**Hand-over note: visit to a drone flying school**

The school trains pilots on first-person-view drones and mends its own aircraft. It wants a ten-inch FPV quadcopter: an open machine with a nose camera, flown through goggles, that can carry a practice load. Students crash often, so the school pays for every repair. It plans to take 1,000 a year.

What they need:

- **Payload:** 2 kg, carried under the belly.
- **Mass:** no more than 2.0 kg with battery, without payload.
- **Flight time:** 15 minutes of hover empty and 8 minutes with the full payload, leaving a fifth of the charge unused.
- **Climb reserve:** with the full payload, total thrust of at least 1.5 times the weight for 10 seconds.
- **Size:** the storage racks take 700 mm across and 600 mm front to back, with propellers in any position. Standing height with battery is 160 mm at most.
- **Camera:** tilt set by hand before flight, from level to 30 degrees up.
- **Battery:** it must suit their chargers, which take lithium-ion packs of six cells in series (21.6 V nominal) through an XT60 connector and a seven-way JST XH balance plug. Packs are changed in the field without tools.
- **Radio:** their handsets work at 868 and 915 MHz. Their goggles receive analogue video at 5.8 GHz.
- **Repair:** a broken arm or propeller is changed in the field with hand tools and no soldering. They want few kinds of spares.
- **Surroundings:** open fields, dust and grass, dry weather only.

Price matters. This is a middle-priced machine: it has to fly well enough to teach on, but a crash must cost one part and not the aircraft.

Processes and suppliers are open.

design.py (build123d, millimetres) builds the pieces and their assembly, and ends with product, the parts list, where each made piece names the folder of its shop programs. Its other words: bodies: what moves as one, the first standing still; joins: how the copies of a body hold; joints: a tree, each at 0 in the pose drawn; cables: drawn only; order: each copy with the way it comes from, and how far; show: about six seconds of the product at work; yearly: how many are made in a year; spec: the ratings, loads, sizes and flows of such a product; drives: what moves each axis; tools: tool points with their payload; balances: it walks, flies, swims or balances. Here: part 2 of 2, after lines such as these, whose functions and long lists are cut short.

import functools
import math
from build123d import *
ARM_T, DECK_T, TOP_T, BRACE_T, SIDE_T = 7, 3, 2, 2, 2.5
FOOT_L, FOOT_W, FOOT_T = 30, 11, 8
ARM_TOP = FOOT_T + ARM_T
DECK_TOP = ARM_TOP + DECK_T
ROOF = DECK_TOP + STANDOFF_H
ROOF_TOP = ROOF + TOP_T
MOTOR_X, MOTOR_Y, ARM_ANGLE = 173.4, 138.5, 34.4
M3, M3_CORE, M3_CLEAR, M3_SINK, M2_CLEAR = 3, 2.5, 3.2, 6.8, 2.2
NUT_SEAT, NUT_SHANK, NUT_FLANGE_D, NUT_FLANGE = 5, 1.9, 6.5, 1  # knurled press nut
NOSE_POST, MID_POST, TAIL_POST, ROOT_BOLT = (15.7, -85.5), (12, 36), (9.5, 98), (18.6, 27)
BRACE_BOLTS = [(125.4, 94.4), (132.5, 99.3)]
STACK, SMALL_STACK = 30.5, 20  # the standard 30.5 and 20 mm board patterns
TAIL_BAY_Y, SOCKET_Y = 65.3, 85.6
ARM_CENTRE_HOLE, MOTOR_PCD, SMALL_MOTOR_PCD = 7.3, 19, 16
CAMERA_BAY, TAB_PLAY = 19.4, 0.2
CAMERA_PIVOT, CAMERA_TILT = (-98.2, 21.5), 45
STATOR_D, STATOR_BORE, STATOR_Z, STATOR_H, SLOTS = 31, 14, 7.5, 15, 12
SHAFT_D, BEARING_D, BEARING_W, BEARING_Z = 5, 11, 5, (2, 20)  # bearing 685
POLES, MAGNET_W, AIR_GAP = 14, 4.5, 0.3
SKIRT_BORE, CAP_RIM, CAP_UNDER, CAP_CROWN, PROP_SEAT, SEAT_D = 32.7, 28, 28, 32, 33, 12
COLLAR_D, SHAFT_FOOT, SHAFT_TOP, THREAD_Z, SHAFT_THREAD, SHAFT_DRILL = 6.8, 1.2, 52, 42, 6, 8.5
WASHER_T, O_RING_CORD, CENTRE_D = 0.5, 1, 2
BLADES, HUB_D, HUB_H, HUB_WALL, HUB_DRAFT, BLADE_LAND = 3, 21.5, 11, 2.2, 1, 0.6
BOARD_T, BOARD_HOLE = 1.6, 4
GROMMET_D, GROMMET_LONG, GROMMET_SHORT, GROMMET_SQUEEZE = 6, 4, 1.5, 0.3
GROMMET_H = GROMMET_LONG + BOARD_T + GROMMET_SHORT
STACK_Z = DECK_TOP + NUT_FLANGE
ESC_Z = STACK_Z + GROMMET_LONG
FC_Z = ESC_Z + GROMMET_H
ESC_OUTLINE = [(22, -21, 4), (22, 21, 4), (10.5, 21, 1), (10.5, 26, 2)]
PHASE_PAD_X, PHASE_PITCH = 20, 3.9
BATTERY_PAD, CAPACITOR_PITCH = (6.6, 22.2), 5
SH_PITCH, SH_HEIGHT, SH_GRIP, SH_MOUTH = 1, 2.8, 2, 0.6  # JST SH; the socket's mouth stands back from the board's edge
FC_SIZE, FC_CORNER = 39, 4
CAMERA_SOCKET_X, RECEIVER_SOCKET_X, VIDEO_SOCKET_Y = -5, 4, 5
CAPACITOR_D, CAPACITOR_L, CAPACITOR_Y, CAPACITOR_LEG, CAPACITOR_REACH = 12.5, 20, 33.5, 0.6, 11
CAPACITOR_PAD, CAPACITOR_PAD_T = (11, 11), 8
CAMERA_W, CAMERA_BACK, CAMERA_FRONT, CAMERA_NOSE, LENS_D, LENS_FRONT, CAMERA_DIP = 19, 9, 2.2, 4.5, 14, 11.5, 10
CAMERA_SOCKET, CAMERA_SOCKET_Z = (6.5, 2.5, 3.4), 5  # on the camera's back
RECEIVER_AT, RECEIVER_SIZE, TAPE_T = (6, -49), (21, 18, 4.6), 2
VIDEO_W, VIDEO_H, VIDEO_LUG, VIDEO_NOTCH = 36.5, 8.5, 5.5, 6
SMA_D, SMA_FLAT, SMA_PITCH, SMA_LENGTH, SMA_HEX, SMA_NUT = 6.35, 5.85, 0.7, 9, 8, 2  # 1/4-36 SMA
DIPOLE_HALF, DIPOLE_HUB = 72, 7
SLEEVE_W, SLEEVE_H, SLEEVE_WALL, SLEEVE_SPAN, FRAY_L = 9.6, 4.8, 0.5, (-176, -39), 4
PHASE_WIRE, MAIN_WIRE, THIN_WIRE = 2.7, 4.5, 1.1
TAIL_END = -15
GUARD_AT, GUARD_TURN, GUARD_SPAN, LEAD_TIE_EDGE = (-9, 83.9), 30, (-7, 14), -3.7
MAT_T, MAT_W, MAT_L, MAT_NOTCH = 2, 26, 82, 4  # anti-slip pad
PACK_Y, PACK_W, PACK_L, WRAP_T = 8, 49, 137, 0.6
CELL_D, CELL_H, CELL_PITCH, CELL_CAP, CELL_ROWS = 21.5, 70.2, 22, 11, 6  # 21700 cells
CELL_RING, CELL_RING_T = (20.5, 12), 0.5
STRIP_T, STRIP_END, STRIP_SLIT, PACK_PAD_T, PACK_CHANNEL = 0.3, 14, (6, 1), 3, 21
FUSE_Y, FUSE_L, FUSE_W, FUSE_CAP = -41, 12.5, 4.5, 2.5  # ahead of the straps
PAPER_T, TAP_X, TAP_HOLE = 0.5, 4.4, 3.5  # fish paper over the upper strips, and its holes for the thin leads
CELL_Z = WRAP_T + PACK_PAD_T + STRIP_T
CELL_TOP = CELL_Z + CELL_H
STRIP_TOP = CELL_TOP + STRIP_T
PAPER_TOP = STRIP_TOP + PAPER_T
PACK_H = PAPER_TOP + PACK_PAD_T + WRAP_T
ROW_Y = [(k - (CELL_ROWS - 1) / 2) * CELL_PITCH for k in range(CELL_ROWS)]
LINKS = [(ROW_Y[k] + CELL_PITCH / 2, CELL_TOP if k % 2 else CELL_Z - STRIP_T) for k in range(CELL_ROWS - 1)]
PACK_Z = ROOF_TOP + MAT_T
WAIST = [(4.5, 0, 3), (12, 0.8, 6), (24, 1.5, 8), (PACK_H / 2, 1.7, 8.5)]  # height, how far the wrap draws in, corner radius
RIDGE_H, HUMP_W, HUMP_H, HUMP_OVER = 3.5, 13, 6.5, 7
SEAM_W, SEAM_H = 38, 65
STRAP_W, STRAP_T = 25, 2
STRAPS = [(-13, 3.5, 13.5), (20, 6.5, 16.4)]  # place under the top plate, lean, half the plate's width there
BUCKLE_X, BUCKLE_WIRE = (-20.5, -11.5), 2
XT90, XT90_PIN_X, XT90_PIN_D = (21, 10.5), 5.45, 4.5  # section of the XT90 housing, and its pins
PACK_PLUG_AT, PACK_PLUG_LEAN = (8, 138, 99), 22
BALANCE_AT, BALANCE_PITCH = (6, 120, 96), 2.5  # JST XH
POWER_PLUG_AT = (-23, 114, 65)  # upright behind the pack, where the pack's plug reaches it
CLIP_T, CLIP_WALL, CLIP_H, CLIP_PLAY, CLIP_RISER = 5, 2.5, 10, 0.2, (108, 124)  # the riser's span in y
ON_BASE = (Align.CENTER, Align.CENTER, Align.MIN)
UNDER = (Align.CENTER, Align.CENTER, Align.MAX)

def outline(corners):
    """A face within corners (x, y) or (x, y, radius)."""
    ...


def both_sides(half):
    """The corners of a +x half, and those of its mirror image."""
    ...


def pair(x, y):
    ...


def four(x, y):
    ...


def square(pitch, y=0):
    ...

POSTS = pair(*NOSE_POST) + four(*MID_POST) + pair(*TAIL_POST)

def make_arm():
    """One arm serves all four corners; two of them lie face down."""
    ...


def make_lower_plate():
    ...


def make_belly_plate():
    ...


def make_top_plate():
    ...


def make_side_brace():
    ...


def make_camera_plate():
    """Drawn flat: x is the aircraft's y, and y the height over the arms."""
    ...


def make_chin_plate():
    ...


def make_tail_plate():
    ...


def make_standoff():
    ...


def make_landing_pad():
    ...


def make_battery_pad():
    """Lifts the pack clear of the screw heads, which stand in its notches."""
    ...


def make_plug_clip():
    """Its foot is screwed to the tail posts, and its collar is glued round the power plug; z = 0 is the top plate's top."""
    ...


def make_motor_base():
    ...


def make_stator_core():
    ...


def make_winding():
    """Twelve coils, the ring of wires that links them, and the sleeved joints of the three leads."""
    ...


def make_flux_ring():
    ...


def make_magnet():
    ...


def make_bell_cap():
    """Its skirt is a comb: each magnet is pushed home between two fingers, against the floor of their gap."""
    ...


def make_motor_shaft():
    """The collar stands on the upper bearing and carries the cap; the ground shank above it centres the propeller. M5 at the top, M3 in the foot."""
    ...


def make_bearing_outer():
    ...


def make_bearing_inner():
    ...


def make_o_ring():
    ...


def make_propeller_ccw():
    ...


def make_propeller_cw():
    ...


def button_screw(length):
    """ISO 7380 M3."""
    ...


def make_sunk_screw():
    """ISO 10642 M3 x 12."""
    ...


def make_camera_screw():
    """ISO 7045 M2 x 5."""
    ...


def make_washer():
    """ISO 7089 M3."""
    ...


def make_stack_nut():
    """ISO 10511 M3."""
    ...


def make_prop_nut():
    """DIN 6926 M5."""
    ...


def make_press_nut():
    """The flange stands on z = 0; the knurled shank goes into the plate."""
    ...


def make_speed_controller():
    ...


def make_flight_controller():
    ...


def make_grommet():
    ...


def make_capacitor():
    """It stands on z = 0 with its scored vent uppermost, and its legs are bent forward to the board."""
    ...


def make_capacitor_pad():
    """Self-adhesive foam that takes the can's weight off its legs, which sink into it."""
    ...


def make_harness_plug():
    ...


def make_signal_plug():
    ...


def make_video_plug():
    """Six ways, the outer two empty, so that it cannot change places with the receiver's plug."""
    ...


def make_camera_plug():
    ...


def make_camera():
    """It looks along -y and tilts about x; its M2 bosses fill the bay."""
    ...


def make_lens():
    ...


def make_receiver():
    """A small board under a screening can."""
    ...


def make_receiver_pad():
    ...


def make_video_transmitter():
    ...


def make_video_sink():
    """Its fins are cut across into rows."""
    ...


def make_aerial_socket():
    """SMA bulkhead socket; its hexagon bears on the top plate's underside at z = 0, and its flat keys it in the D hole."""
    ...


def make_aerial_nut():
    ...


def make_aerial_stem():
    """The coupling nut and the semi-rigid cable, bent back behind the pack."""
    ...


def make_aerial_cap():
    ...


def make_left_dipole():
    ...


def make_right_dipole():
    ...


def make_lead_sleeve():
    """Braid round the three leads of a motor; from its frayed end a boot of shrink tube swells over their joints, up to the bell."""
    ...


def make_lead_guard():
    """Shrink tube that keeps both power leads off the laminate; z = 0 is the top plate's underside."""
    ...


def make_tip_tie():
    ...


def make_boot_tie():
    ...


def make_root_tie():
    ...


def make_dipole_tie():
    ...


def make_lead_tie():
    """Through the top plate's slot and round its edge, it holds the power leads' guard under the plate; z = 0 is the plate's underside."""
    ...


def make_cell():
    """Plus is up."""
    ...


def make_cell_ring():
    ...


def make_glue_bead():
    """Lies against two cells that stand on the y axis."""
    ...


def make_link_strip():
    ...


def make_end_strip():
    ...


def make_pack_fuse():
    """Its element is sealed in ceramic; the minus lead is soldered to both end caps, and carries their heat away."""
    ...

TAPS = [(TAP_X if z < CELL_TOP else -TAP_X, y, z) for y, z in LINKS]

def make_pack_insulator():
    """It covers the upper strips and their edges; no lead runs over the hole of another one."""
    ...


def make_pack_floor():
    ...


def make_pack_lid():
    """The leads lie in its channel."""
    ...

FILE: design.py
@functools.cache
def wrap_body(inset):
    """The shrunk sleeve's skin, or the room that lies so far inside it."""
    rows = WAIST + [(PACK_H - z, *rest) for z, *rest in reversed(WAIST[:-1])]
    ring = lambda z, drawn, r: Plane.XY.offset(z) * outline(both_sides([(PACK_W / 2 - drawn - inset, y * (PACK_L / 2 - drawn - inset), r - inset) for y in (-1, 1)]))
    with BuildPart() as body:
        loft([ring(*row) for row in rows])
        extrude(ring(*rows[0]), inset - rows[0][0])
        extrude(ring(*rows[-1]), rows[0][0] - inset)
        if not inset:
            ends = body.edges().group_by(Axis.Z)
            fillet(ends[0] + ends[-1], 1.2)
    return body.part


def wrap_ridge(inset):
    """The ridge over the long lead, which swells to a hump where both leads leave."""
    foot, end = PACK_H - 2 - inset, PACK_L / 2
    rows = [(8 - end + inset, 21, 2, 0.1), (22 - end, 22, 3, RIDGE_H), (end - 24, 22, 3, RIDGE_H), (end - 2 - inset, 21, HUMP_W / 2 - 1, HUMP_H - 1)]
    tent = lambda y, base, crest, high: Plane.XZ.offset(-y) * outline(both_sides([(base - inset, foot), (base - inset, PACK_H - 0.3 - inset), (crest, PACK_H + high - inset)]))
    with BuildPart() as ridge:
        loft([tent(*row) for row in rows], ruled=True)
        for y, sunk in ((end - 18, 3), (end - 8, 0), (end + HUMP_OVER, 0)):
            with BuildSketch(Plane.XZ.offset(-y)):
                with Locations((0, PACK_H + HUMP_H - 3.5 - sunk)):
                    SlotOverall(HUMP_W - 2 * inset, 7 - 2 * inset)
        loft(ruled=True)
    return ridge.part


def make_pack_wrap():
    oval = [(SEAM_W / 2 - 3, (PACK_H - SEAM_H) / 2, 10), (SEAM_W / 2 + 1, PACK_H / 2, 60), (SEAM_W / 2 - 3, (PACK_H + SEAM_H) / 2, 10)]
    with BuildPart() as wrap:
        add(wrap_body(0))
        add(wrap_ridge(0))
        add(wrap_body(WRAP_T), mode=Mode.SUBTRACT)
        add(wrap_ridge(WRAP_T), mode=Mode.SUBTRACT)
        extrude(Plane.XZ * outline(both_sides(oval)), PACK_L, both=True, mode=Mode.SUBTRACT)
        with Locations((0, PACK_L / 2, PAPER_TOP + 1)):
            Box(PACK_CHANNEL, 4, 2, mode=Mode.SUBTRACT)
    return wrap.part


def make_end_patch():
    """The film that closes an end of the pack, under the sleeve's oval."""
    with BuildPart() as patch:
        add(wrap_body(WRAP_T + 0.05))
        add(wrap_body(WRAP_T + 0.35), mode=Mode.SUBTRACT)
        with Locations((0, PACK_L / 2, PACK_H / 2)):
            Box(SEAM_W + 3, 20, SEAM_H + 4, mode=Mode.INTERSECT)
    return patch.part


STRAP_TOP = MAT_T + TOP_T + PACK_H
BUCKLE_Z = STRAP_TOP + RIDGE_H + 1.6


def strap(lean, sole):
    """Round the top plate and the pack; z = 0 is the plate's underside. Both ends loop through the buckle."""
    side, corner = PACK_W / 2, TOP_T + MAT_T
    loop = lambda t: Plane.XZ * outline(both_sides([(sole + t / 4, -t, t), (side + t, corner - t * 0.6, t), (side + t, STRAP_TOP + t * 0.9, t), (3, STRAP_TOP + RIDGE_H + t, t)]))
    with BuildPart() as band:
        extrude(loop(STRAP_T), STRAP_W, both=True)
        with BuildSketch(Plane.XZ):
            with Locations((BUCKLE_X[0] - 1.2, BUCKLE_Z - 1.3)):
                SlotCenterToCenter(3.6, 4.6, rotation=47)
            with Locations((BUCKLE_X[1] + 7, BUCKLE_Z + 0.2)):
                SlotCenterToCenter(14, 4.4, rotation=2)
        extrude(amount=STRAP_W, both=True)
        extrude(loop(0), STRAP_W, both=True, mode=Mode.SUBTRACT)
        with BuildSketch(Plane.XZ):
            with Locations((sum(BUCKLE_X) / 2, BUCKLE_Z)):
                Rectangle(BUCKLE_X[1] - BUCKLE_X[0] - 4, 12)
            with Locations(*[(x, BUCKLE_Z) for x in BUCKLE_X]):
                Circle(BUCKLE_WIRE / 2)
        extrude(amount=STRAP_W, both=True, mode=Mode.SUBTRACT)
        Box(4 * side, STRAP_W, 3 * PACK_H, rotation=(-lean, 0, 0), mode=Mode.INTERSECT)
    return band.part


def make_front_strap():
    return strap(*STRAPS[0][1:])


def make_rear_strap():
    return strap(*STRAPS[1][1:])


def make_buckle():
    with BuildPart() as buckle:
        path = Pos(sum(BUCKLE_X) / 2, 0, BUCKLE_Z) * outline(both_sides([((BUCKLE_X[1] - BUCKLE_X[0]) / 2, y * (STRAP_W / 2 + 2.2), 1.6) for y in (-1, 1)])).outer_wire()
        with BuildSketch(Plane(path @ 0, z_dir=path % 0)):
            Circle(BUCKLE_WIRE / 2)
        sweep(path=path)
    return buckle.part


def xt90_section(grow=0.0):
    """The XT90's keyed outline: two of its corners are cut."""
    x, y = XT90[0] / 2 + grow, XT90[1] / 2 + grow
    return outline([(x, -y, 0.6), (x, y, 0.6), (2.6 - x, y), (-x, y - 2.6), (-x, 2.6 - y), (2.6 - x, -y)])


def make_pack_plug():
    """XT90 socket with its shroud; the leads enter at z = 0."""
    with BuildPart() as plug:
        extrude(xt90_section(), -21.5)
        for z in (-14, -17.5):
            extrude(Pos(0, 0, z) * xt90_section(0.5), -1.5)
        extrude(xt90_section(-0.9), -29.5)
        with Locations(*[(x, y, -29.5) for x, y in pair(XT90_PIN_X, 0)]):
            Cylinder(XT90_PIN_D / 2, 7, align=ON_BASE, mode=Mode.SUBTRACT)
    return plug.part


def make_power_plug():
    """XT90 plug; the leads enter at z = 0."""
    with BuildPart() as plug:
        extrude(xt90_section(), -21)
        extrude(Pos(0, 0, -21) * xt90_section(-0.8), 8, mode=Mode.SUBTRACT)
        with Locations(*[(x, y, -20) for x, y in pair(XT90_PIN_X, 0)]):
            Cylinder(XT90_PIN_D / 2, 7, align=ON_BASE)
    return plug.part


def make_balance_plug():
    """JST XH, seven ways; the leads enter at z = 0."""
    with BuildPart() as plug:
        Box(4.1, 7 * BALANCE_PITCH + 0.7, 7.5, align=UNDER)
        Box(5.7, 7 * BALANCE_PITCH + 2.3, 1, align=UNDER)
        with Locations(*[(2.3, y * 3 * BALANCE_PITCH, 0) for y in (-1, 1)]):
            Box(0.8, 1, 6, align=UNDER)
    return plug.part


# ================================================================ places
# name, side (+1 left), end (+1 rear), hand (+1 anticlockwise), blade angle, bell angle
CORNERS = [("front left", 1, -1, 1, 9, 33), ("rear left", 1, 1, -1, 47, 57), ("rear right", -1, 1, 1, 64, 10), ("front right", -1, -1, -1, 113, 62)]
ARM_FRAMES = [Pos(side * MOTOR_X, end * MOTOR_Y, ARM_TOP) * Rot(0, 0, 90 * end - side * end * (90 - ARM_ANGLE)) for _, side, end, *_ in CORNERS]
BELLS = [Pos(side * MOTOR_X, end * MOTOR_Y, ARM_TOP) * Rot(0, 0, bell) for _, side, end, _, _, bell in CORNERS]
PROPS = [Pos(side * MOTOR_X, end * MOTOR_Y, ARM_TOP + PROP_SEAT) * Rot(0, 0, blade) for _, side, end, _, blade, _ in CORNERS]
FOOT_AT = [-28.5, -37.5, -28.5, -28.5]
TIP_TIES, BOOT_TIE = {0: (-45, 0), 2: (-45, 180), 3: (-45, 0)}, (-22.5, 180)  # by arm: place, and the side of the head
ROOT_TIES = [(-174, 180), (-171, 180), (-163, 180), (-149, 0)]
DIPOLE_AT = {1: -97, 2: -88}
DIPOLE_Z = SLEEVE_H + DIPOLE_HUB / 2
FLIP = Rot(180, 0, 0)
PACK = Pos(0, PACK_Y, PACK_Z)
CELLS = [PACK * (Pos(x, y, CELL_Z) if k % 2 else Pos(x, y, CELL_TOP) * FLIP) for k, y in enumerate(ROW_Y) for x in (CELL_PITCH / 2, -CELL_PITCH / 2)]
BEADS = [(side * CELL_PITCH / 2, y, 90 - 90 * side) for y, _ in LINKS for side in (1, -1)] + [(0, ROW_Y[0], -90), (0, ROW_Y[-1], 90)]
BRACE_HOLES = [p for bolt in BRACE_BOLTS for p in four(*bolt)]
CAMERA = Pos(0, CAMERA_PIVOT[0], ARM_TOP + CAMERA_PIVOT[1]) * Rot(CAMERA_DIP, 0, 0)
AERIAL = Pos(0, SOCKET_Y, ROOF_TOP + SMA_LENGTH - 5)
GUARD = Pos(*GUARD_AT, ROOF) * Rot(0, 0, GUARD_TURN)
PACK_PLUG = Pos(*PACK_PLUG_AT) * Rot(PACK_PLUG_LEAN, 0, 0)
BALANCE_PLUG = Pos(*BALANCE_AT) * Rot(0, 0, -15)
POWER_PLUG = Pos(*POWER_PLUG_AT) * Rot(0, 0, 90) * FLIP
ESC_TOP, FC_TOP, FC_MOUTH = ESC_Z + BOARD_T, FC_Z + BOARD_T, FC_SIZE / 2 - SH_MOUTH
HARNESS_PLUGS = [Pos(0, ESC_OUTLINE[0][1] + SH_MOUTH, ESC_Z - SH_HEIGHT / 2), Pos(0, -FC_MOUTH, FC_Z - SH_HEIGHT / 2)]
CAMERA_PLUG, RECEIVER_PLUG = [Pos(x, -FC_MOUTH, FC_TOP + SH_HEIGHT / 2) for x in (CAMERA_SOCKET_X, RECEIVER_SOCKET_X)]
VIDEO_PLUG = Pos(FC_MOUTH, VIDEO_SOCKET_Y, FC_TOP + SH_HEIGHT / 2) * Rot(0, 0, 90)

if __name__ == "__main__":
    arm, brace, side_plate, standoff, foot = make_arm(), make_side_brace(), make_camera_plate(), make_standoff(), make_landing_pad()
    base, core, winding, ring, magnet, cap, shaft = make_motor_base(), make_stator_core(), make_winding(), make_flux_ring(), make_magnet(), make_bell_cap(), make_motor_shaft()
    outer, inner, o_ring, washer = make_bearing_outer(), make_bearing_inner(), make_o_ring(), make_washer()
    screw = {length: button_screw(length) for length in (5, 6, 8, 10, 12, 16, 18, 30)}
    sunk_screw, camera_screw, press_nut, stack_nut, prop_nut = make_sunk_screw(), make_camera_screw(), make_press_nut(), make_stack_nut(), make_prop_nut()
    grommet, sleeve, tip_tie, root_tie, dipole_tie = make_grommet(), make_lead_sleeve(), make_tip_tie(), make_root_tie(), make_dipole_tie()
    cell, cell_ring, link, end_strip, patch, buckle = make_cell(), make_cell_ring(), make_link_strip(), make_end_strip(), make_end_patch(), make_buckle()
    bead = make_glue_bead()
    assembly = Compound(children=[
        Pos(0, 0, ARM_TOP) * make_lower_plate(),  # Lower plate-1
        *[at * (Pos(0, 0, -ARM_T) if c[1] == c[2] else FLIP) * arm for at, c in zip(ARM_FRAMES, CORNERS)],  # Arm
        Pos(0, 0, FOOT_T - DECK_T) * make_belly_plate(),  # Belly plate-1
        Pos(0, 0, ROOF) * make_top_plate(),  # Top plate-1
        *[Pos(0, 0, FOOT_T - BRACE_T) * Rot(0, 0, turn) * brace for turn in (0, 180)],  # Side brace
        *[Plane.YZ.offset(x).location * Pos(0, ARM_TOP) * side_plate for x in (CAMERA_BAY / 2, -CAMERA_BAY / 2 - SIDE_T)],  # Camera plate
        Pos(0, 0, ARM_TOP) * Rot(0, 180, 0) * make_chin_plate(),  # Chin plate-1
        Pos(0, 0, ARM_TOP) * Rot(0, 180, 0) * make_tail_plate(),  # Tail plate-1
        *[Pos(x, y, DECK_TOP) * standoff for x, y in POSTS],  # Standoff
        *[Pos(x, y, DECK_TOP) * press_nut for x, y in four(*ROOT_BOLT) + square(STACK)],  # Press nut
        *[Pos(x, y, FOOT_T - BRACE_T) * FLIP * press_nut for x, y in BRACE_HOLES],  # Press nut
        *[Pos(x, y, FOOT_T - DECK_T) * FLIP * screw[16] for x, y in four(*ROOT_BOLT)],  # Root screw
        *[Pos(x, y, FOOT_T - DECK_T) * FLIP * screw[18] for x, y in four(*MID_POST)],  # Post screw
        *[Pos(x, y, ARM_TOP - SIDE_T) * FLIP * sunk_screw for x, y in pair(*NOSE_POST) + pair(*TAIL_POST)],  # Skid screw
        *[Pos(x, y, ARM_TOP) * screw[12] for x, y in BRACE_HOLES],  # Brace screw
        *[Pos(x, y, ROOF_TOP) * screw[8] for x, y in POSTS[:6]],  # Top screw
        Pos(0, 0, ROOF_TOP) * make_plug_clip(),  # Plug clip-1
        *[Pos(x, y, ROOF_TOP + CLIP_T) * screw[12] for x, y in pair(*TAIL_POST)],  # Clip screw
        *[at * Pos(u, 0, -ARM_TOP) * foot for at, u in zip(ARM_FRAMES, FOOT_AT)],  # Landing pad
        Pos(0, 0, ROOF_TOP) * make_battery_pad(),  # Battery pad-1
        *[at * base for at in ARM_FRAMES],  # Motor base
        *[at * core for at in ARM_FRAMES],  # Stator core
        *[at * winding for at in ARM_FRAMES],  # Stator winding
        *[at * Pos(0, 0, z) * outer for at in ARM_FRAMES for z in BEARING_Z],  # Bearing outer
        *[at * Pos(0, 0, z) * inner for at in BELLS for z in BEARING_Z],  # Bearing inner
        *[at * Rot(0, 0, 45 + 90 * k) * Pos(MOTOR_PCD / 2, 0, -ARM_T) * FLIP * screw[10] for at in ARM_FRAMES for k in range(4)],  # Motor screw
        *[at * shaft for at in BELLS],  # Motor shaft
        *[at * cap for at in BELLS],  # Bell cap
        *[at * ring for at in BELLS],  # Flux ring
        *[at * Rot(0, 0, 360 / POLES * k) * magnet for at in BELLS for k in range(POLES)],  # Magnet
        *[at * Pos(0, 0, (SHAFT_FOOT + BEARING_Z[0]) / 2) * o_ring for at in BELLS],  # O-ring
        *[at * Pos(0, 0, SHAFT_FOOT - WASHER_T) * washer for at in BELLS],  # Shaft washer
        *[at * Pos(0, 0, SHAFT_FOOT - WASHER_T) * FLIP * screw[5] for at in BELLS],  # Shaft screw
        *[at * make_propeller_ccw() for at in PROPS[0::2]],  # Propeller CCW
        *[at * make_propeller_cw() for at in PROPS[1::2]],  # Propeller CW
        *[at * Pos(0, 0, HUB_H) * prop_nut for at in PROPS],  # Prop nut
        *[at * sleeve for at in ARM_FRAMES],  # Lead sleeve
        *[ARM_FRAMES[k] * Pos(u, 0) * Rot(0, 0, turn) * tip_tie for k, (u, turn) in TIP_TIES.items()],  # Tip tie
        ARM_FRAMES[1] * Pos(BOOT_TIE[0], 0) * Rot(0, 0, BOOT_TIE[1]) * make_boot_tie(),  # Boot tie-1
        *[at * Pos(u, 0) * Rot(0, 0, turn) * root_tie for at, (u, turn) in zip(ARM_FRAMES, ROOT_TIES)],  # Root tie
        ARM_FRAMES[1] * Pos(DIPOLE_AT[1], 0, DIPOLE_Z) * make_left_dipole(),  # Left dipole-1
        ARM_FRAMES[2] * Pos(DIPOLE_AT[2], 0, DIPOLE_Z) * make_right_dipole(),  # Right dipole-1
        *[ARM_FRAMES[k] * Pos(u, 0) * Rot(0, 0, turn) * Pos(5.2, 0) * dipole_tie for k, u in DIPOLE_AT.items() for turn in (0, 180)],  # Dipole tie
        *[Pos(x, y, ARM_TOP) * FLIP * screw[30] for x, y in square(STACK)],  # Stack screw
        *[Pos(x, y, STACK_Z + level * GROMMET_H) * grommet for level in (0, 1) for x, y in square(STACK)],  # Grommet
        *[Pos(x, y, STACK_Z + 2 * GROMMET_H - GROMMET_SQUEEZE) * stack_nut for x, y in square(STACK)],  # Stack nut
        Pos(0, 0, ESC_Z) * make_speed_controller(),  # Speed controller-1
        Pos(0, 0, FC_Z) * make_flight_controller(),  # Flight controller-1
        Pos(0, CAPACITOR_Y, DECK_TOP + CAPACITOR_PAD_T) * make_capacitor(),  # Capacitor-1
        Pos(0, CAPACITOR_Y, DECK_TOP) * make_capacitor_pad(),  # Capacitor pad-1
        *[at * make_harness_plug() for at in HARNESS_PLUGS],  # Harness plug
        RECEIVER_PLUG * make_signal_plug(),  # Signal plug-1
        VIDEO_PLUG * make_video_plug(),  # Video plug-1
        CAMERA_PLUG * make_camera_plug(),  # Camera plug-1
        CAMERA * make_camera(),  # Camera-1
        CAMERA * make_lens(),  # Lens-1
        *[CAMERA * Rot(0, turn, 0) * Pos(0, 0, CAMERA_BAY / 2 + SIDE_T) * camera_screw for turn in (90, -90)],  # Camera screw
        Pos(*RECEIVER_AT, DECK_TOP) * make_receiver_pad(),  # Receiver pad-1
        Pos(*RECEIVER_AT, DECK_TOP + TAPE_T) * make_receiver(),  # Receiver-1
        Pos(0, TAIL_BAY_Y, DECK_TOP) * make_video_transmitter(),  # Video transmitter-1
        Pos(0, TAIL_BAY_Y, DECK_TOP + VIDEO_H) * make_video_sink(),  # Video sink-1
        *[Pos(x, y, ARM_TOP) * FLIP * screw[8] for x, y in square(STACK, TAIL_BAY_Y)],  # Video screw
        Pos(0, SOCKET_Y, ROOF) * make_aerial_socket(),  # Aerial socket-1
        Pos(0, SOCKET_Y, ROOF_TOP) * make_aerial_nut(),  # Aerial nut-1
        GUARD * make_lead_guard(),  # Lead guard-1
        GUARD * make_lead_tie(),  # Lead tie-1
        AERIAL * make_aerial_stem(),  # Aerial stem-1
        AERIAL * make_aerial_cap(),  # Aerial cap-1
        *[at * cell for at in CELLS],  # Cell
        *[at * Pos(0, 0, CELL_H - CELL_RING_T) * cell_ring for at in CELLS],  # Cell ring
        *[PACK * Pos(x, y, PACK_H / 2) * Rot(0, 0, turn) * bead for x, y, turn in BEADS],  # Glue bead
        *[PACK * Pos(0, y, z) * link for y, z in LINKS],  # Link strip
        *[PACK * Pos(0, y, CELL_TOP) * end_strip for y in (ROW_Y[0], ROW_Y[-1])],  # End strip
        PACK * Pos(0, 0, STRIP_TOP) * make_pack_insulator(),  # Pack insulator-1
        PACK * Pos(0, FUSE_Y, PAPER_TOP) * make_pack_fuse(),  # Pack fuse-1
        PACK * Pos(0, 0, WRAP_T) * make_pack_floor(),  # Pack floor-1
        PACK * Pos(0, 0, PAPER_TOP) * make_pack_lid(),  # Pack lid-1
        *[PACK * Rot(0, 0, turn) * patch for turn in (0, 180)],  # End patch
        PACK * make_pack_wrap(),  # Pack wrap-1
        Pos(0, STRAPS[0][0], ROOF) * make_front_strap(),  # Front strap-1
        Pos(0, STRAPS[1][0], ROOF) * make_rear_strap(),  # Rear strap-1
        *[Pos(0, y + BUCKLE_Z * math.tan(math.radians(lean)), ROOF) * buckle for y, lean, _ in STRAPS],  # Buckle
        PACK_PLUG * make_pack_plug(),  # Pack plug-1
        BALANCE_PLUG * make_balance_plug(),  # Balance plug-1
        POWER_PLUG * make_power_plug(),  # Power plug-1
    ])


# ================================================================ product
def copies(name, numbers):
    return [f"{name}-{n}" for n in numbers]


def nth(name, k, each):
    """The k-th set of so many copies of a piece."""
    return copies(name, range(k * each + 1, (k + 1) * each + 1))


def thread(d, pitch, a, b, male=False):
    return {"male": male, "d": d, "pitch": pitch, "from": list(a), "to": list(b)}


def place(at, *point):
    """A point of a placed piece, in the product's frame."""
    return [round(v, 2) for v in (at * Pos(*point)).position]


def way(at, *direction):
    return [round(v, 3) for v in (at * Pos(*direction)).position - at.position]


COLOURS = {"black": "#1d1d20", "red": "#e0483c", "white": "#eeeeea", "orange": "#e8862a", "yellow": "#e6c52e", "green": "#2fa58a", "blue": "#3468c8", "grey": "#8a8a8e"}


def wire(d, colour, *points):
    """A cable through (point, direction) or (body, point, direction)."""
    return {"d": d, "finish": f"{COLOURS[colour]} plastic", "through": [[p[0] if len(p) == 3 else "frame", list(p[-2]), list(p[-1])] for p in points]}


def turn_up(start, end):
    """The (point, direction) of a lead that leaves start level, along a quarter ellipse to upright at end."""
    run, steps = Vector(end) - Vector(start), [(math.sin(math.radians(a)), math.cos(math.radians(a))) for a in (30, 60, 90)]
    return [(place(Pos(*start), run.X * s, run.Y * s, run.Z * (1 - c)), way(Pos(), run.X * c, run.Y * c, run.Z * s)) for s, c in steps]


def put(names, side, travel=40):
    return {"put": [names] if isinstance(names, str) else names, "from": list(side), "travel": travel}


UP, DOWN, FORE, AFT, LEFT, RIGHT = (0, 0, 1), (0, 0, -1), (0, -1, 0), (0, 1, 0), (1, 0, 0), (-1, 0, 0)
ALL4, ALL8 = range(1, 5), range(1, 9)
THRUST = 25  # newtons a rotor, at full throttle
CARBON = {"material": "carbon fibre laminate T700", "finish": "#2b292c plastic"}  # in epoxy, 0/90 plies under 3K twill, 60 GPa
ANODISED, BLACK = "#232227 anodised aluminium", "#1d1d20 plastic"
STATOR, BEARING, CAMERA_UNIT = "wound stator 3115 12N 900 rpm/V, brushless motor 21.6 V 600 W", "BEARING 685", "FPV camera 19 mm 5 V 0.6 W with brass M2 inserts"
VIDEO_UNIT, AERIAL_UNIT, STRAP_UNIT = "video transmitter 5.8 GHz 9 V, 2.5 W output, with heat sink", "5.8 GHz aerial with SMA plug", "hook-and-loop battery strap 25 x 300 with buckle"
PROP_NAMES = ["Propeller CCW-1", "Propeller CW-1", "Propeller CCW-2", "Propeller CW-2"]


def black_screw(size):
    return {"bought": size, "finish": "blackened steel"}


def nylon_tie(grams):
    return {"material": "PA6", "finish": "#e6e2dc plastic", "grams": grams, "flexible": True}


PIECES = {
    "Lower plate": {"folder": "lower_plate", **CARBON},
    "Arm": {"folder": "arm", **CARBON},
    "Belly plate": {"folder": "belly_plate", **CARBON},
    "Top plate": {"folder": "top_plate", **CARBON},
    "Side brace": {"folder": "side_brace", **CARBON},
    "Camera plate": {"folder": "camera_plate", **CARBON},
    "Chin plate": {"folder": "chin_plate", **CARBON},
    "Tail plate": {"folder": "tail_plate", **CARBON},
    "Standoff": {"folder": "standoff", "material": "aluminium 6061-T6", "finish": ANODISED},
    "Press nut": {"bought": "knurled press nut M3", "material": "steel", "finish": "zinc steel", "grams": 0.35, "threads": [thread(M3, 0.5, (0, 0, NUT_FLANGE), (0, 0, -NUT_SHANK))]},
    "Root screw": black_screw("ISO7380 M3x16 with threadlocker"),
    "Post screw": black_screw("ISO7380 M3x18 with threadlocker"),
    "Skid screw": black_screw("ISO10642 M3x12 with threadlocker"),
    "Brace screw": black_screw("ISO7380 M3x12 with threadlocker"),
    "Top screw": black_screw("ISO7380 M3x8 with threadlocker"),
    "Plug clip": {"folder": "plug_clip", "material": "PA12", "finish": BLACK},
    "Clip screw": black_screw("ISO7380 M3x12 with threadlocker"),
    "Landing pad": {"folder": "landing_pad", "material": "foam", "finish": "#262326 rubber"},
    "Battery pad": {"folder": "battery_pad", "material": "rubber EPDM", "finish": "black rubber"},
    "Motor base": {"folder": "motor_base", "material": "aluminium 7075-T6", "finish": ANODISED},
    "Stator core": {"bought": STATOR, "material": "electrical steel M270-35A", "finish": "#3f6b4a paint", "grams": 38},
    "Stator winding": {"bought": STATOR, "material": "copper", "finish": "copper", "grams": 19},
    "Bearing outer": {"bought": BEARING},
    "Bearing inner": {"bought": BEARING},
    "Motor screw": black_screw("ISO7380 M3x10 with threadlocker"),
    "Motor shaft": {"folder": "motor_shaft", "material": "stainless steel 420", "finish": "stainless steel"},
    "Bell cap": {"folder": "bell_cap", "material": "aluminium 7075-T6", "finish": ANODISED},
    "Flux ring": {"folder": "flux_ring", "material": "mild steel S235", "finish": "#232227 paint"},
    "Magnet": {"bought": "arc magnet N52H 15 x 4.5 x 1.5 for the motor's rotor", "material": "neodymium", "finish": "nickel", "grams": 0.78},
    "O-ring": {"bought": "ORING 5x1"},
    "Shaft washer": {"bought": "ISO7089 M3"},
    "Shaft screw": black_screw("ISO7380 M3x5 with threadlocker"),
    "Propeller CCW": {"folder": "propeller_ccw", "material": "PA6-GF30", "finish": "#4a464e plastic"},
    "Propeller CW": {"folder": "propeller_cw", "material": "PA6-GF30", "finish": "#4a464e plastic"},
    "Prop nut": {"bought": "flanged nylon-insert lock nut DIN 6926 M5", "material": "steel", "finish": "zinc steel", "grams": 2, "threads": [thread(SHAFT_D, 0.8, (0, 0, 0), (0, 0, 7.1))]},
    "Lead sleeve": {"bought": "braided polyester sleeving 8 mm with a heat-shrink end", "material": "fabric", "finish": BLACK, "grams": 1, "flexible": True},
    "Tip tie": {"bought": "cable tie 2.5 x 80", **nylon_tie(0.2)},
    "Boot tie": {"bought": "cable tie 2.5 x 80", **nylon_tie(0.2)},
    "Root tie": {"bought": "cable tie 2.5 x 100", **nylon_tie(0.2)},
    "Left dipole": {"bought": "T dipole aerial 868 MHz", "material": "PVC", "finish": BLACK, "grams": 3},
    "Right dipole": {"bought": "T dipole aerial 915 MHz", "material": "PVC", "finish": BLACK, "grams": 3},
    "Dipole tie": {"bought": "cable tie 2.5 x 120", **nylon_tie(0.2)},
    "Lead guard": {"bought": "heat-shrink tube 12 mm", "material": "PVC", "finish": BLACK, "grams": 0.4, "flexible": True},
    "Lead tie": {"bought": "cable tie 2.5 x 80", **nylon_tie(0.2)},
    "Stack screw": black_screw("ISO7380 M3x30"),
    "Grommet": {"bought": "silicone damping grommet M3 for a 4 mm hole", "material": "silicone", "finish": "#e3c322 rubber", "grams": 0.12},
    "Stack nut": black_screw("ISO10511 M3"),
    "Speed controller": {"folder": "speed_controller", "material": "FR4", "finish": BLACK},
    "Flight controller": {"folder": "flight_controller", "material": "FR4", "finish": BLACK},
    "Capacitor": {"bought": "electrolytic capacitor 1000 uF 35 V low ESR 12.5 x 20", "material": "aluminium", "finish": BLACK, "grams": 4},
    "Capacitor pad": {"folder": "capacitor_pad", "material": "foam", "finish": "black rubber"},
    "Camera": {"bought": CAMERA_UNIT, "material": "ABS", "finish": BLACK, "grams": 4,
               "threads": [thread(2, 0.4, (x * CAMERA_BAY / 2, 0, 0), (x * (CAMERA_BAY / 2 - 3.5), 0, 0)) for x in (1, -1)]},
    "Lens": {"bought": CAMERA_UNIT, "material": "glass", "finish": "#30343d plastic", "grams": 2},
    "Camera screw": {"bought": "ISO7045 M2x5 with nylon patch"},
    "Receiver pad": {"folder": "receiver_pad", "material": "foam", "finish": "#e4e0da rubber"},
    "Receiver": {"bought": "diversity control receiver 868/915 MHz 5 V 0.5 W", "material": "FR4", "finish": "nickel", "grams": 3},
    "Video transmitter": {"bought": VIDEO_UNIT, "material": "aluminium", "finish": ANODISED, "grams": 15,
                          "threads": [thread(M3, 0.5, (x, y, 0), (x, y, VIDEO_LUG)) for x, y in square(STACK)]},
    "Video sink": {"bought": VIDEO_UNIT, "material": "aluminium", "finish": "aluminium", "grams": 9},
    "Video screw": black_screw("ISO7380 M3x8 with threadlocker"),
    "Aerial socket": {"bought": "SMA bulkhead socket with pigtail", "material": "brass", "finish": "brass", "grams": 3,
                      "threads": [thread(SMA_D, SMA_PITCH, (0, 0, 0), (0, 0, TOP_T + SMA_LENGTH), True)]},
    "Aerial nut": {"bought": "SMA flange nut 1/4-36", "material": "brass", "finish": "brass", "grams": 0.5, "threads": [thread(SMA_D, SMA_PITCH, (0, 0, 0), (0, 0, SMA_NUT))]},
    "Aerial stem": {"bought": AERIAL_UNIT, "material": "brass", "finish": BLACK, "grams": 5, "threads": [thread(SMA_D, SMA_PITCH, (0, 0, 0), (0, 0, 5.5))]},
    "Aerial cap": {"bought": AERIAL_UNIT, "material": "PC", "finish": "#d0403c plastic", "grams": 3},
    "Cell": {"bought": "lithium-ion cell INR21700-P45B 3.6 V 4.5 Ah 45 A, with vent and current interrupt device", "material": "steel", "finish": "#7fb4c9 plastic", "grams": 70},

    "Cell ring": {"folder": "cell_ring", "material": "card", "finish": "#4f7a62 plastic"},
    "Glue bead": {"bought": "polyamide hot-melt adhesive", "material": "resin", "finish": "#e8dfc0 plastic", "grams": 0.8},
    "Link strip": {"folder": "link_strip", "material": "copper", "finish": "nickel"},  # nickel plated at the mill
    "End strip": {"folder": "end_strip", "material": "copper", "finish": "nickel"},
    "Pack insulator": {"folder": "pack_insulator", "material": "card", "finish": "#4f7a62 plastic"},
    "Pack fuse": {"bought": "ceramic block fuse 90 A 72 V, 12.5 x 4.5 x 4.5", "material": "ceramic", "finish": "white plastic", "grams": 0.8},
    "Pack floor": {"folder": "pack_floor", "material": "foam", "finish": "black rubber"},
    "Pack lid": {"folder": "pack_lid", "material": "foam", "finish": "black rubber"},
    "End patch": {"bought": "self-adhesive PVC film", "material": "PVC", "finish": "#4b94ea plastic", "grams": 0.8, "flexible": True},
    "Pack wrap": {"bought": "PVC heat-shrink sleeve", "material": "PVC", "finish": "#4b94ea plastic", "grams": 16, "flexible": True},
    "Front strap": {"bought": STRAP_UNIT, "material": "fabric", "finish": "#242026 rubber", "grams": 6},
    "Rear strap": {"bought": STRAP_UNIT, "material": "fabric", "finish": "#242026 rubber", "grams": 6},
    "Buckle": {"bought": STRAP_UNIT, "material": "steel", "finish": "chrome", "grams": 1.8},
    **{name: {"bought": f"JST SH plug, {ways} ways", "material": "PA6", "finish": "white plastic", "grams": 0.1} for name, ways in (("Harness plug", 8), ("Video plug", 6), ("Signal plug", 4), ("Camera plug", 3))},
    "Pack plug": {"bought": "XT90 socket with shroud, 90 A", "material": "PA6", "finish": "#38373d plastic", "grams": 10},
    "Balance plug": {"bought": "JST XH plug, 7 ways", "material": "PA6", "finish": "white plastic", "grams": 0.8},
    "Power plug": {"bought": "XT90 plug, 90 A", "material": "PA6", "finish": "#f0bb2a plastic", "grams": 8},
}

BODIES = {"frame": ["Lower plate-1"], "camera": ["Camera-1", "Lens-1", "Camera screw-1", "Camera screw-2"]}
JOINS = [[f"Press nut-{n}", "Lower plate-1", "press"] for n in ALL8]
JOINS += [[f"Press nut-{n + 9}", f"Side brace-{1 if x > 0 else 2}", "press"] for n, (x, _) in enumerate(BRACE_HOLES)]
JOINS += [["Battery pad-1", "Top plate-1", "glue"], ["Receiver pad-1", "Lower plate-1", "glue"], ["Receiver-1", "Receiver pad-1", "glue"],
          ["Capacitor-1", "Speed controller-1", "solder"], ["Capacitor pad-1", "Lower plate-1", "glue"], ["Capacitor-1", "Capacitor pad-1", "glue"],
          ["Lead tie-1", "Top plate-1", "tie"], ["Lead tie-1", "Lead guard-1", "tie"], ["Power plug-1", "Plug clip-1", "glue"]]
OUTER_TIES = ["Tip tie-1", "Boot tie-1", "Tip tie-2", "Tip tie-3"]
JOINTS, DRIVES, CABLES, MOTOR_STEPS = [], [], [], []
for k, (name, side, end, hand, *_) in enumerate(CORNERS):
    n, rotor = k + 1, f"{name} rotor"
    outers, inners, magnets = nth("Bearing outer", k, 2), nth("Bearing inner", k, 2), nth("Magnet", k, POLES)
    BODIES[rotor] = [f"{piece}-{n}" for piece in ("Motor shaft", "Bell cap", "Flux ring", "O-ring", "Shaft washer", "Shaft screw", "Prop nut")] + inners + magnets + [PROP_NAMES[k]]
    JOINTS.append({"name": rotor, "type": "hinge", "on": "frame", "moves": rotor, "at": place(ARM_FRAMES[k], 0, 0, STATOR_Z), "axis": [0, 0, hand]})
    DRIVES.append({"joint": rotor, "by": [f"Stator core-{n}", magnets[0]], "rated": 0.33, "peak": 0.49, "speed": 12900 * 6, "brake": False})
    JOINS += [[ring, f"Motor base-{n}", "press"] for ring in outers]  # with retaining compound for 175 C, as is the flux ring on its cap
    JOINS += [[magnet, f"Flux ring-{n}", "glue"] for magnet in magnets]
    JOINS += [[f"Stator core-{n}", f"Motor base-{n}", "glue"], [f"Motor shaft-{n}", f"Bell cap-{n}", "press"], [f"Flux ring-{n}", f"Bell cap-{n}", "press"], [f"Landing pad-{n}", f"Arm-{n}", "glue"]]
    JOINS += [[tie, f"{held}-{n}", "tie"] for tie in (OUTER_TIES[k], f"Root tie-{n}") for held in ("Arm", "Lead sleeve")]
    MOTOR_STEPS += [
        {"group": f"{name} stator", "steps": [{"put": [f"Stator core-{n}", f"Stator winding-{n}"]}]},
        # Once the glue has set, each bell is spun and balanced to 0.2 g mm (grade G6.3) with a dab of epoxy putty inside the cap
        {"group": f"{name} bell", "steps": [{"put": [f"Bell cap-{n}"]}, put(f"Motor shaft-{n}", DOWN), put(f"Flux ring-{n}", DOWN), put(magnets, DOWN)]},
        {"group": f"{name} motor", "steps": [
            {"put": [f"Motor base-{n}"]}, put([outers[0], inners[0]], DOWN), put([outers[1], inners[1]], UP), put(f"@{name} stator", UP), put(f"@{name} bell", UP),
            put(f"O-ring-{n}", DOWN), put(f"Shaft washer-{n}", DOWN), put(f"Shaft screw-{n}", DOWN)]},
        put(f"@{name} motor", UP), put(nth("Motor screw", k, 4), DOWN), put(f"Landing pad-{n}", DOWN),
        {"put": [f"Lead sleeve-{n}"], "in_place": "threaded"}, {"put": [OUTER_TIES[k], f"Root tie-{n}"], "in_place": "tied"}]
JOINTS.append({"name": "camera tilt", "type": "hinge", "on": "frame", "moves": "camera", "at": place(CAMERA, 0, 0, 0), "axis": RIGHT,
               "holds_by": ["Camera screw-1", "Camera plate-1"]})  # both screws clamp; it has no stop, and is used from 10 degrees down to 35 up
for n, (dipole_name, arm_number) in zip((1, 3), (("Left dipole-1", 2), ("Right dipole-1", 3))):
    JOINS += [[tie, held, "tie"] for tie in copies("Dipole tie", (n, n + 1)) for held in (dipole_name, f"Arm-{arm_number}")]

# The strips are laser welded to the cells, plus to minus from the front row to the rear one.
for k in range(CELL_ROWS - 1):
    JOINS += [[f"Link strip-{k + 1}", cell_name, "weld"] for cell_name in copies("Cell", range(2 * k + 1, 2 * k + 5))]
JOINS += [["End strip-1", "Cell-1", "weld"], ["End strip-1", "Cell-2", "weld"], ["End strip-2", "Cell-11", "weld"], ["End strip-2", "Cell-12", "weld"]]
JOINS += [[f"Cell ring-{n}", f"Cell-{n}", "glue"] for n in range(1, 13)]
JOINS += [[f"Glue bead-{n}", f"Cell-{cell}", "glue"] for n, cells in enumerate([(k, k + 2) for k in range(1, 11)] + [(1, 2), (11, 12)], 1) for cell in cells]
JOINS += [["Pack insulator-1", "Link strip-2", "glue"], ["Pack fuse-1", "Pack insulator-1", "glue"], ["Pack lid-1", "Pack insulator-1", "glue"], ["Pack floor-1", "Link strip-1", "glue"]]
JOINS += [["End patch-1", "Pack wrap-1", "glue"], ["End patch-2", "Pack wrap-1", "glue"]]  # the patches stick to the cells, and the sleeve shrinks on to them
JOINS += [[band, held, "tie"] for band in ("Front strap-1", "Rear strap-1") for held in ("Pack wrap-1", "Top plate-1")]  # drawn through the buckle and closed by hook and loop

# Supply rails
#   pack, 21.6 V (25.2 V full): cells (90 A) > 90 A fuse > pack plug > power plug (90 A) > 12 AWG leads > speed controller; pulling the plug cuts everything.
#     The flight controller reads the shunt and throttles back to hold 60 A lasting and 90 A for 10 s; at 100 A the drivers' own comparators
#     cut in, and the fuse opens on a short. The shunt is read one way only: the speed controller's ramp holds braking to 40 A.
#     Hovering with the payload takes about 40 A. Any one motor can have its peak torque, but not all four at once.
#     No cut-off board, which would stop the motors in flight: the flight controller warns at 3.2 V a cell, and the charger watches each row through the balance plug
#   pack, 1 A: speed controller > eight-way harness > flight controller
#   9 V, 1 A: flight controller > video transmitter;  5 V, 1 A: flight controller > camera and receiver
#   3.3 V, 0.3 A: on each board, for its own processors and sensors
# Drivers and inputs
#   each motor: one of the speed controller's four bridges (1.43 mOhm switches; 31 A at rated torque, 46 A at peak), by three 16 AWG leads;
#     comparators read its position from the back-EMF
#   motor commands and battery current: the harness;  gyroscope and barometer: on the flight controller
#   camera: three leads to the flight controller, whose overlay goes on by four leads to the transmitter and by coaxial cable to its aerial
#   receiver: four leads to a serial port, a coaxial cable to each dipole; its arming switch and failsafe stop the motors
for at, (_, side, end, *_) in zip(ARM_FRAMES, CORNERS):
    for lead in (-1, 0, 1):
        v, inward, high = lead * side * end * PHASE_WIRE, way(at, -1, 0, 0), SLEEVE_H / 2
        pad_y = end * (1.5 + lead) * PHASE_PITCH
        CABLES.append(wire(PHASE_WIRE, "black", (place(at, TAIL_END, v, high), inward), (place(at, SLEEVE_SPAN[1], v, high), inward), (place(at, SLEEVE_SPAN[0] + 6, v, high), inward),
                           ((side * (26.5 - 2.2 * lead), end * (22 + lead), DECK_TOP + 5.5), (0, -end, 0.3)),
                           ((side * PHASE_PAD_X, pad_y, ESC_TOP + PHASE_WIRE / 2), (-side * 0.8, -end * 0.6, 0))))

LEAD_Z, GUARDED = ESC_TOP + MAIN_WIRE / 2, way(GUARD, 0, 1, 0)
for colour, side, level, *route in (
        ("black", 1, 0, (1, 0.15, 0.3), ((26, 36, 31), (0.55, 1, 0.5)), ((27, 58, 44), (-0.45, 1, 0.6)), ((15, 67.4, 49.4), (-1, 0.25, 0.1)), ((6, 68.8, 49.6), (-1, 0.25, 0))),
        ("red", -1, 1, (1, -0.1, 0.65), ((8.5, 26.3, 32.3), (1, 0.45, -0.05)), ((21.5, 38, 29.5), (1, 1, -0.2)), ((27.5, 61, 35), (-0.4, 1, 0.6)),
         ((16.5, 69.2, 42.8), (-1, 0.12, 0.4)), ((7, 69.6, 45), (-1, 0.12, 0.05)))):
    guarded = [place(GUARD, 0, y, -SLEEVE_WALL - (level + 0.5) * MAIN_WIRE) for y in GUARD_SPAN]
    CABLES.append(wire(MAIN_WIRE, colour, ((side * BATTERY_PAD[0], BATTERY_PAD[1], LEAD_Z), route[0]), *route[1:],
                       *[(point, GUARDED) for point in guarded], *turn_up(guarded[1], place(POWER_PLUG, -side * XT90_PIN_X, 0, 0))))

# The pack's leads lie on the insulator: minus from the front row through the fuse, plus from the rear one, and a thin lead from each strip.
PACK_END, MOUTH_Z, MAIN_Z, THIN_Z = PACK_L / 2, PACK_H + HUMP_H - 3.5, PAPER_TOP + MAIN_WIRE / 2, PAPER_TOP + THIN_WIRE / 2
CABLES.append(wire(MAIN_WIRE, "black", (place(PACK, 0, ROW_Y[0], MAIN_Z - PAPER_T), (0, 1, 0.2)), (place(PACK, 0, FUSE_Y - FUSE_L / 2, MAIN_Z), AFT)))
for colour, x, *start in (("black", -2.3, (0, FUSE_Y + FUSE_L / 2, MAIN_Z), (0, ROW_Y[-2], MAIN_Z), (-2.3, ROW_Y[-1] - 4, MAIN_Z)), ("red", 2.3, (2.3, ROW_Y[-1] - 2, MAIN_Z - PAPER_T))):
    CABLES.append(wire(MAIN_WIRE, colour, *[(place(PACK, *point), (0, 1, 0.5 * (colour == "red"))) for point in start],
                       (place(PACK, x, PACK_END + 1, MOUTH_Z), AFT), (place(PACK, x, PACK_END + HUMP_OVER, MOUTH_Z), AFT),
                       ((5 + 1.3 * x, 113, 127), (0.15, 1, -0.65)), (place(PACK_PLUG, math.copysign(XT90_PIN_X, x), 0, 0), way(PACK_PLUG, 0, 0, -1))))
for k, (lane, (x, y, z)) in enumerate(zip((-9.5, 9.5, -8.2, 8.2, -6.9, 6.9, 5.6), [(-TAP_X, ROW_Y[0], CELL_TOP), *TAPS, (TAP_X + 1, ROW_Y[-1], CELL_TOP)])):
    outward = (math.copysign(0.3, x), 1, 0)
    rise = [(place(PACK, x, y - 1, z + STRIP_T), UP), (place(PACK, x, y - 1, CELL_TOP - 2), UP), (place(PACK, x + outward[0], y + 3, THIN_Z + 1), (*outward[:2], 0.3))] if z < CELL_TOP else [
        (place(PACK, x, y - 0.5, THIN_Z - PAPER_T), (0, 1, 0.4))]
    CABLES.append(wire(THIN_WIRE, "red" if k == 6 else "black", *rise, (place(PACK, lane, y + 11, THIN_Z), AFT), (place(PACK, lane, PACK_END + 2, THIN_Z), AFT),
                       ((4 + lane / 2, 104 + 1.2 * k, 115 + 0.9 * k), (0, 1, -0.45)), (place(BALANCE_PLUG, 0, (k - 3) * BALANCE_PITCH, 0), DOWN)))

for k, colour in enumerate(("black", "red", "white", "orange", "yellow", "green", "blue", "grey")):
    x = 3.5 - k
    CABLES.append(wire(0.9, colour, (place(HARNESS_PLUGS[0], x, -SH_GRIP, 0), FORE), ((x, -26.5, (ESC_Z + FC_Z - SH_HEIGHT) / 2), UP), (place(HARNESS_PLUGS[1], x, -SH_GRIP, 0), AFT)))
for k, colour in enumerate(("red", "black", "yellow")):
    d = k - 1
    CABLES.append(wire(0.9, colour, ("camera", place(CAMERA, d, CAMERA_BACK + CAMERA_SOCKET[1], CAMERA_SOCKET_Z), way(CAMERA, 0, 1, 0)), ((d - 2, -68, 33), (-0.2, 1, -0.4)), ((d - 5, -44, 29.5), AFT),
                       ((CAMERA_SOCKET_X + d, -31, 37), (0, 1, 0.1)), (place(CAMERA_PLUG, d, -SH_GRIP, 0), AFT)))
for k, colour in enumerate(("yellow", "green", "red", "black")):
    d, front = k - 1.5, RECEIVER_AT[1] - RECEIVER_SIZE[1] / 2
    CABLES.append(wire(0.9, colour, ((RECEIVER_AT[0] - 3 + d, front, DECK_TOP + TAPE_T + 1.7), FORE), ((3 + d, -66, 26), UP), ((3 + d, -56, 30.5), AFT), ((RECEIVER_SOCKET_X + d, -40, 28), AFT),
                       ((RECEIVER_SOCKET_X + d, -29, 36), (0, 1, 0.1)), (place(RECEIVER_PLUG, d, -SH_GRIP, 0), AFT)))
for k, colour in enumerate(("red", "black", "yellow", "white")):
    d = k - 1.5
    CABLES.append(wire(0.9, colour, (place(VIDEO_PLUG, d, -SH_GRIP, 0), LEFT), ((25.5 - d, 13, 35), (0, 1, 0.2)), ((21 - d, 36 - 1.5 * d, 43), (-0.2, 0.8, 0.6)),
                       ((13, 45 - d, 47), (-1, 0, -0.2)), ((8.5 + d, 42.2, 32), DOWN), ((8.5 + d, TAIL_BAY_Y - VIDEO_W / 2, DECK_TOP + 6), AFT)))
CABLES.append(wire(1.8, "black", ((0, TAIL_BAY_Y + VIDEO_W / 2, DECK_TOP + 5), AFT), ((0, 91, 30), UP), ((0, SOCKET_Y, ROOF - 7), UP)))
for k, u in DIPOLE_AT.items():
    at, side, back = ARM_FRAMES[k], CORNERS[k][1], RECEIVER_AT[1] + RECEIVER_SIZE[1] / 2
    outward, floor = way(at, 1, 0, 0), DECK_TOP + 0.7
    CABLES.append(wire(THIN_WIRE, "black", ((4 + 3 * side, back, DECK_TOP + TAPE_T + 1.7), AFT), ((7 * side, -26, floor), AFT), ((7.5 * side, -8, floor), AFT), ((19 * side, 5, floor), (side, 0.3, 0)),
                       (place(at, -180, -9 * side, 5), (side * 0.3, 1, 0.3)), (place(at, -152, 0, SLEEVE_H + 3), outward), (place(at, u - 8.5, 0, DIPOLE_Z), outward)))

ORDER = [
    # The frame is built upside down in a nest that holds the standoffs by their knurls and the arms by their tips; the arms' bolts are torqued once the braces are on.
    {"put": ["Lower plate-1"]}, put(copies("Press nut", ALL8), UP), put(copies("Stack screw", ALL4), DOWN), put(copies("Standoff", ALL8), UP),
    put(["Chin plate-1", "Tail plate-1"], DOWN), put(copies("Skid screw", ALL4), DOWN),
    put(copies("Arm", (1, 2)), DOWN), put(copies("Arm", (3, 4)), DOWN), put("Belly plate-1", DOWN), put(copies("Root screw", ALL4), DOWN), put(copies("Post screw", ALL4), DOWN),
    *[step for n, nuts in ((1, range(9, 17, 2)), (2, range(10, 17, 2))) for step in (
        {"group": f"brace {n}", "steps": [{"put": [f"Side brace-{n}"]}, put(copies("Press nut", nuts), DOWN)]}, put(f"@brace {n}", DOWN))],
    put(copies("Brace screw", ALL8), UP),
    *MOTOR_STEPS,
    put(["Left dipole-1", "Right dipole-1"], UP), {"put": copies("Dipole tie", ALL4), "in_place": "tied"},
    put("Capacitor pad-1", UP),
    {"group": "speed controller", "steps": [{"put": ["Speed controller-1"]}, put("Capacitor-1", UP), put(copies("Grommet", ALL4), DOWN)]}, put("@speed controller", UP),
    {"group": "flight controller", "steps": [{"put": ["Flight controller-1"]}, put(copies("Grommet", range(5, 9)), DOWN)]}, put("@flight controller", UP),
    put(copies("Stack nut", ALL4), UP), put("Receiver pad-1", UP), put("Receiver-1", UP),
    put(["Video transmitter-1", "Video sink-1"], UP), put(copies("Video screw", ALL4), DOWN),
    {"group": "camera cage", "steps": [{"put": ["Camera-1", "Lens-1"]}, put("Camera plate-1", LEFT), put("Camera plate-2", RIGHT),
                                       put("Camera screw-1", LEFT), put("Camera screw-2", RIGHT)]},
    put("@camera cage", UP, 50), put(["Harness plug-1", "Harness plug-2", "Signal plug-1", "Camera plug-1"], FORE, 8), put("Video plug-1", LEFT, 8),
    {"group": "top plate", "steps": [{"put": ["Top plate-1"]}, put("Aerial socket-1", DOWN), put("Aerial nut-1", UP), put("Battery pad-1", UP)]}, put("@top plate", UP),
    put(copies("Top screw", range(1, 7)), UP), put("Plug clip-1", UP), put(copies("Clip screw", (1, 2)), UP),
    {"put": ["Lead guard-1"], "in_place": "threaded"}, put("Power plug-1", DOWN), {"put": ["Lead tie-1"], "in_place": "tied"}, put(["Aerial stem-1", "Aerial cap-1"], UP),
    {"group": "pack", "steps": [  # the block is turned over to weld its lower strips
        {"put": copies("Link strip", (1, 3, 5))}, *[step for k in range(CELL_ROWS) for step in (
            {"group": f"row {k + 1}", "steps": [{"put": nth("Cell", k, 2)}, put(nth("Cell ring", k, 2), UP if k % 2 else DOWN)]}, put(f"@row {k + 1}", UP, 80))],
        put(copies("Glue bead", range(1, 11, 2)), LEFT), put(copies("Glue bead", range(2, 11, 2)), RIGHT), put("Glue bead-11", FORE), put("Glue bead-12", AFT),  # laid molten
        put(copies("Link strip", (2, 4)) + copies("End strip", (1, 2)), UP), put("Pack insulator-1", UP), put("Pack fuse-1", UP), put("Pack floor-1", DOWN), put("Pack lid-1", UP),
        put("End patch-1", AFT), put("End patch-2", FORE), {"put": ["Pack wrap-1"], "in_place": "wound"}]},  # the sleeve is slid on and shrunk by hot air
    put("@pack", UP, 90), put(["Pack plug-1", "Balance plug-1"], AFT),
    put(copies("Buckle", (1, 2)), UP), {"put": ["Front strap-1", "Rear strap-1"], "in_place": "threaded"},
    put(PROP_NAMES, UP), put(copies("Prop nut", ALL4), UP),
]


def spin(*turns):
    return {joint["name"]: 360 * n for joint, n in zip(JOINTS, turns)}


product = {
    "name": "Ten-inch FPV quadcopter",
    "yearly": 1000,
    "pieces": PIECES,
    "bodies": BODIES,
    "joins": JOINS,
    "joints": JOINTS,
    "drives": DRIVES,
    "tools": [{"on": "Belly plate-1", "at": [0, 0, FOOT_T - DECK_T], "payload_kg": 2}],
    "balances": True,  # it flies
    "cables": CABLES,
    "order": ORDER,
    "show": [{"move": {"camera tilt": CAMERA_TILT}, "seconds": 1},
             {"move": spin(1, 1, 1, 1), "seconds": 1.5},
             {"move": spin(5, 5, 5, 5), "seconds": 2, "steady": True},
             {"move": {**spin(8, 9, 9, 8), "camera tilt": 0}, "seconds": 1.5, "steady": True}],
    "spec": {"grams": 1900, "volts": 21.6,  # the mass is an estimate from the parts
             "loads": [{"on": prop, "newtons": THRUST, "way": UP, "at": place(at, 0, 0, HUB_H)} for prop, at in zip(PROP_NAMES, PROPS)]},
}
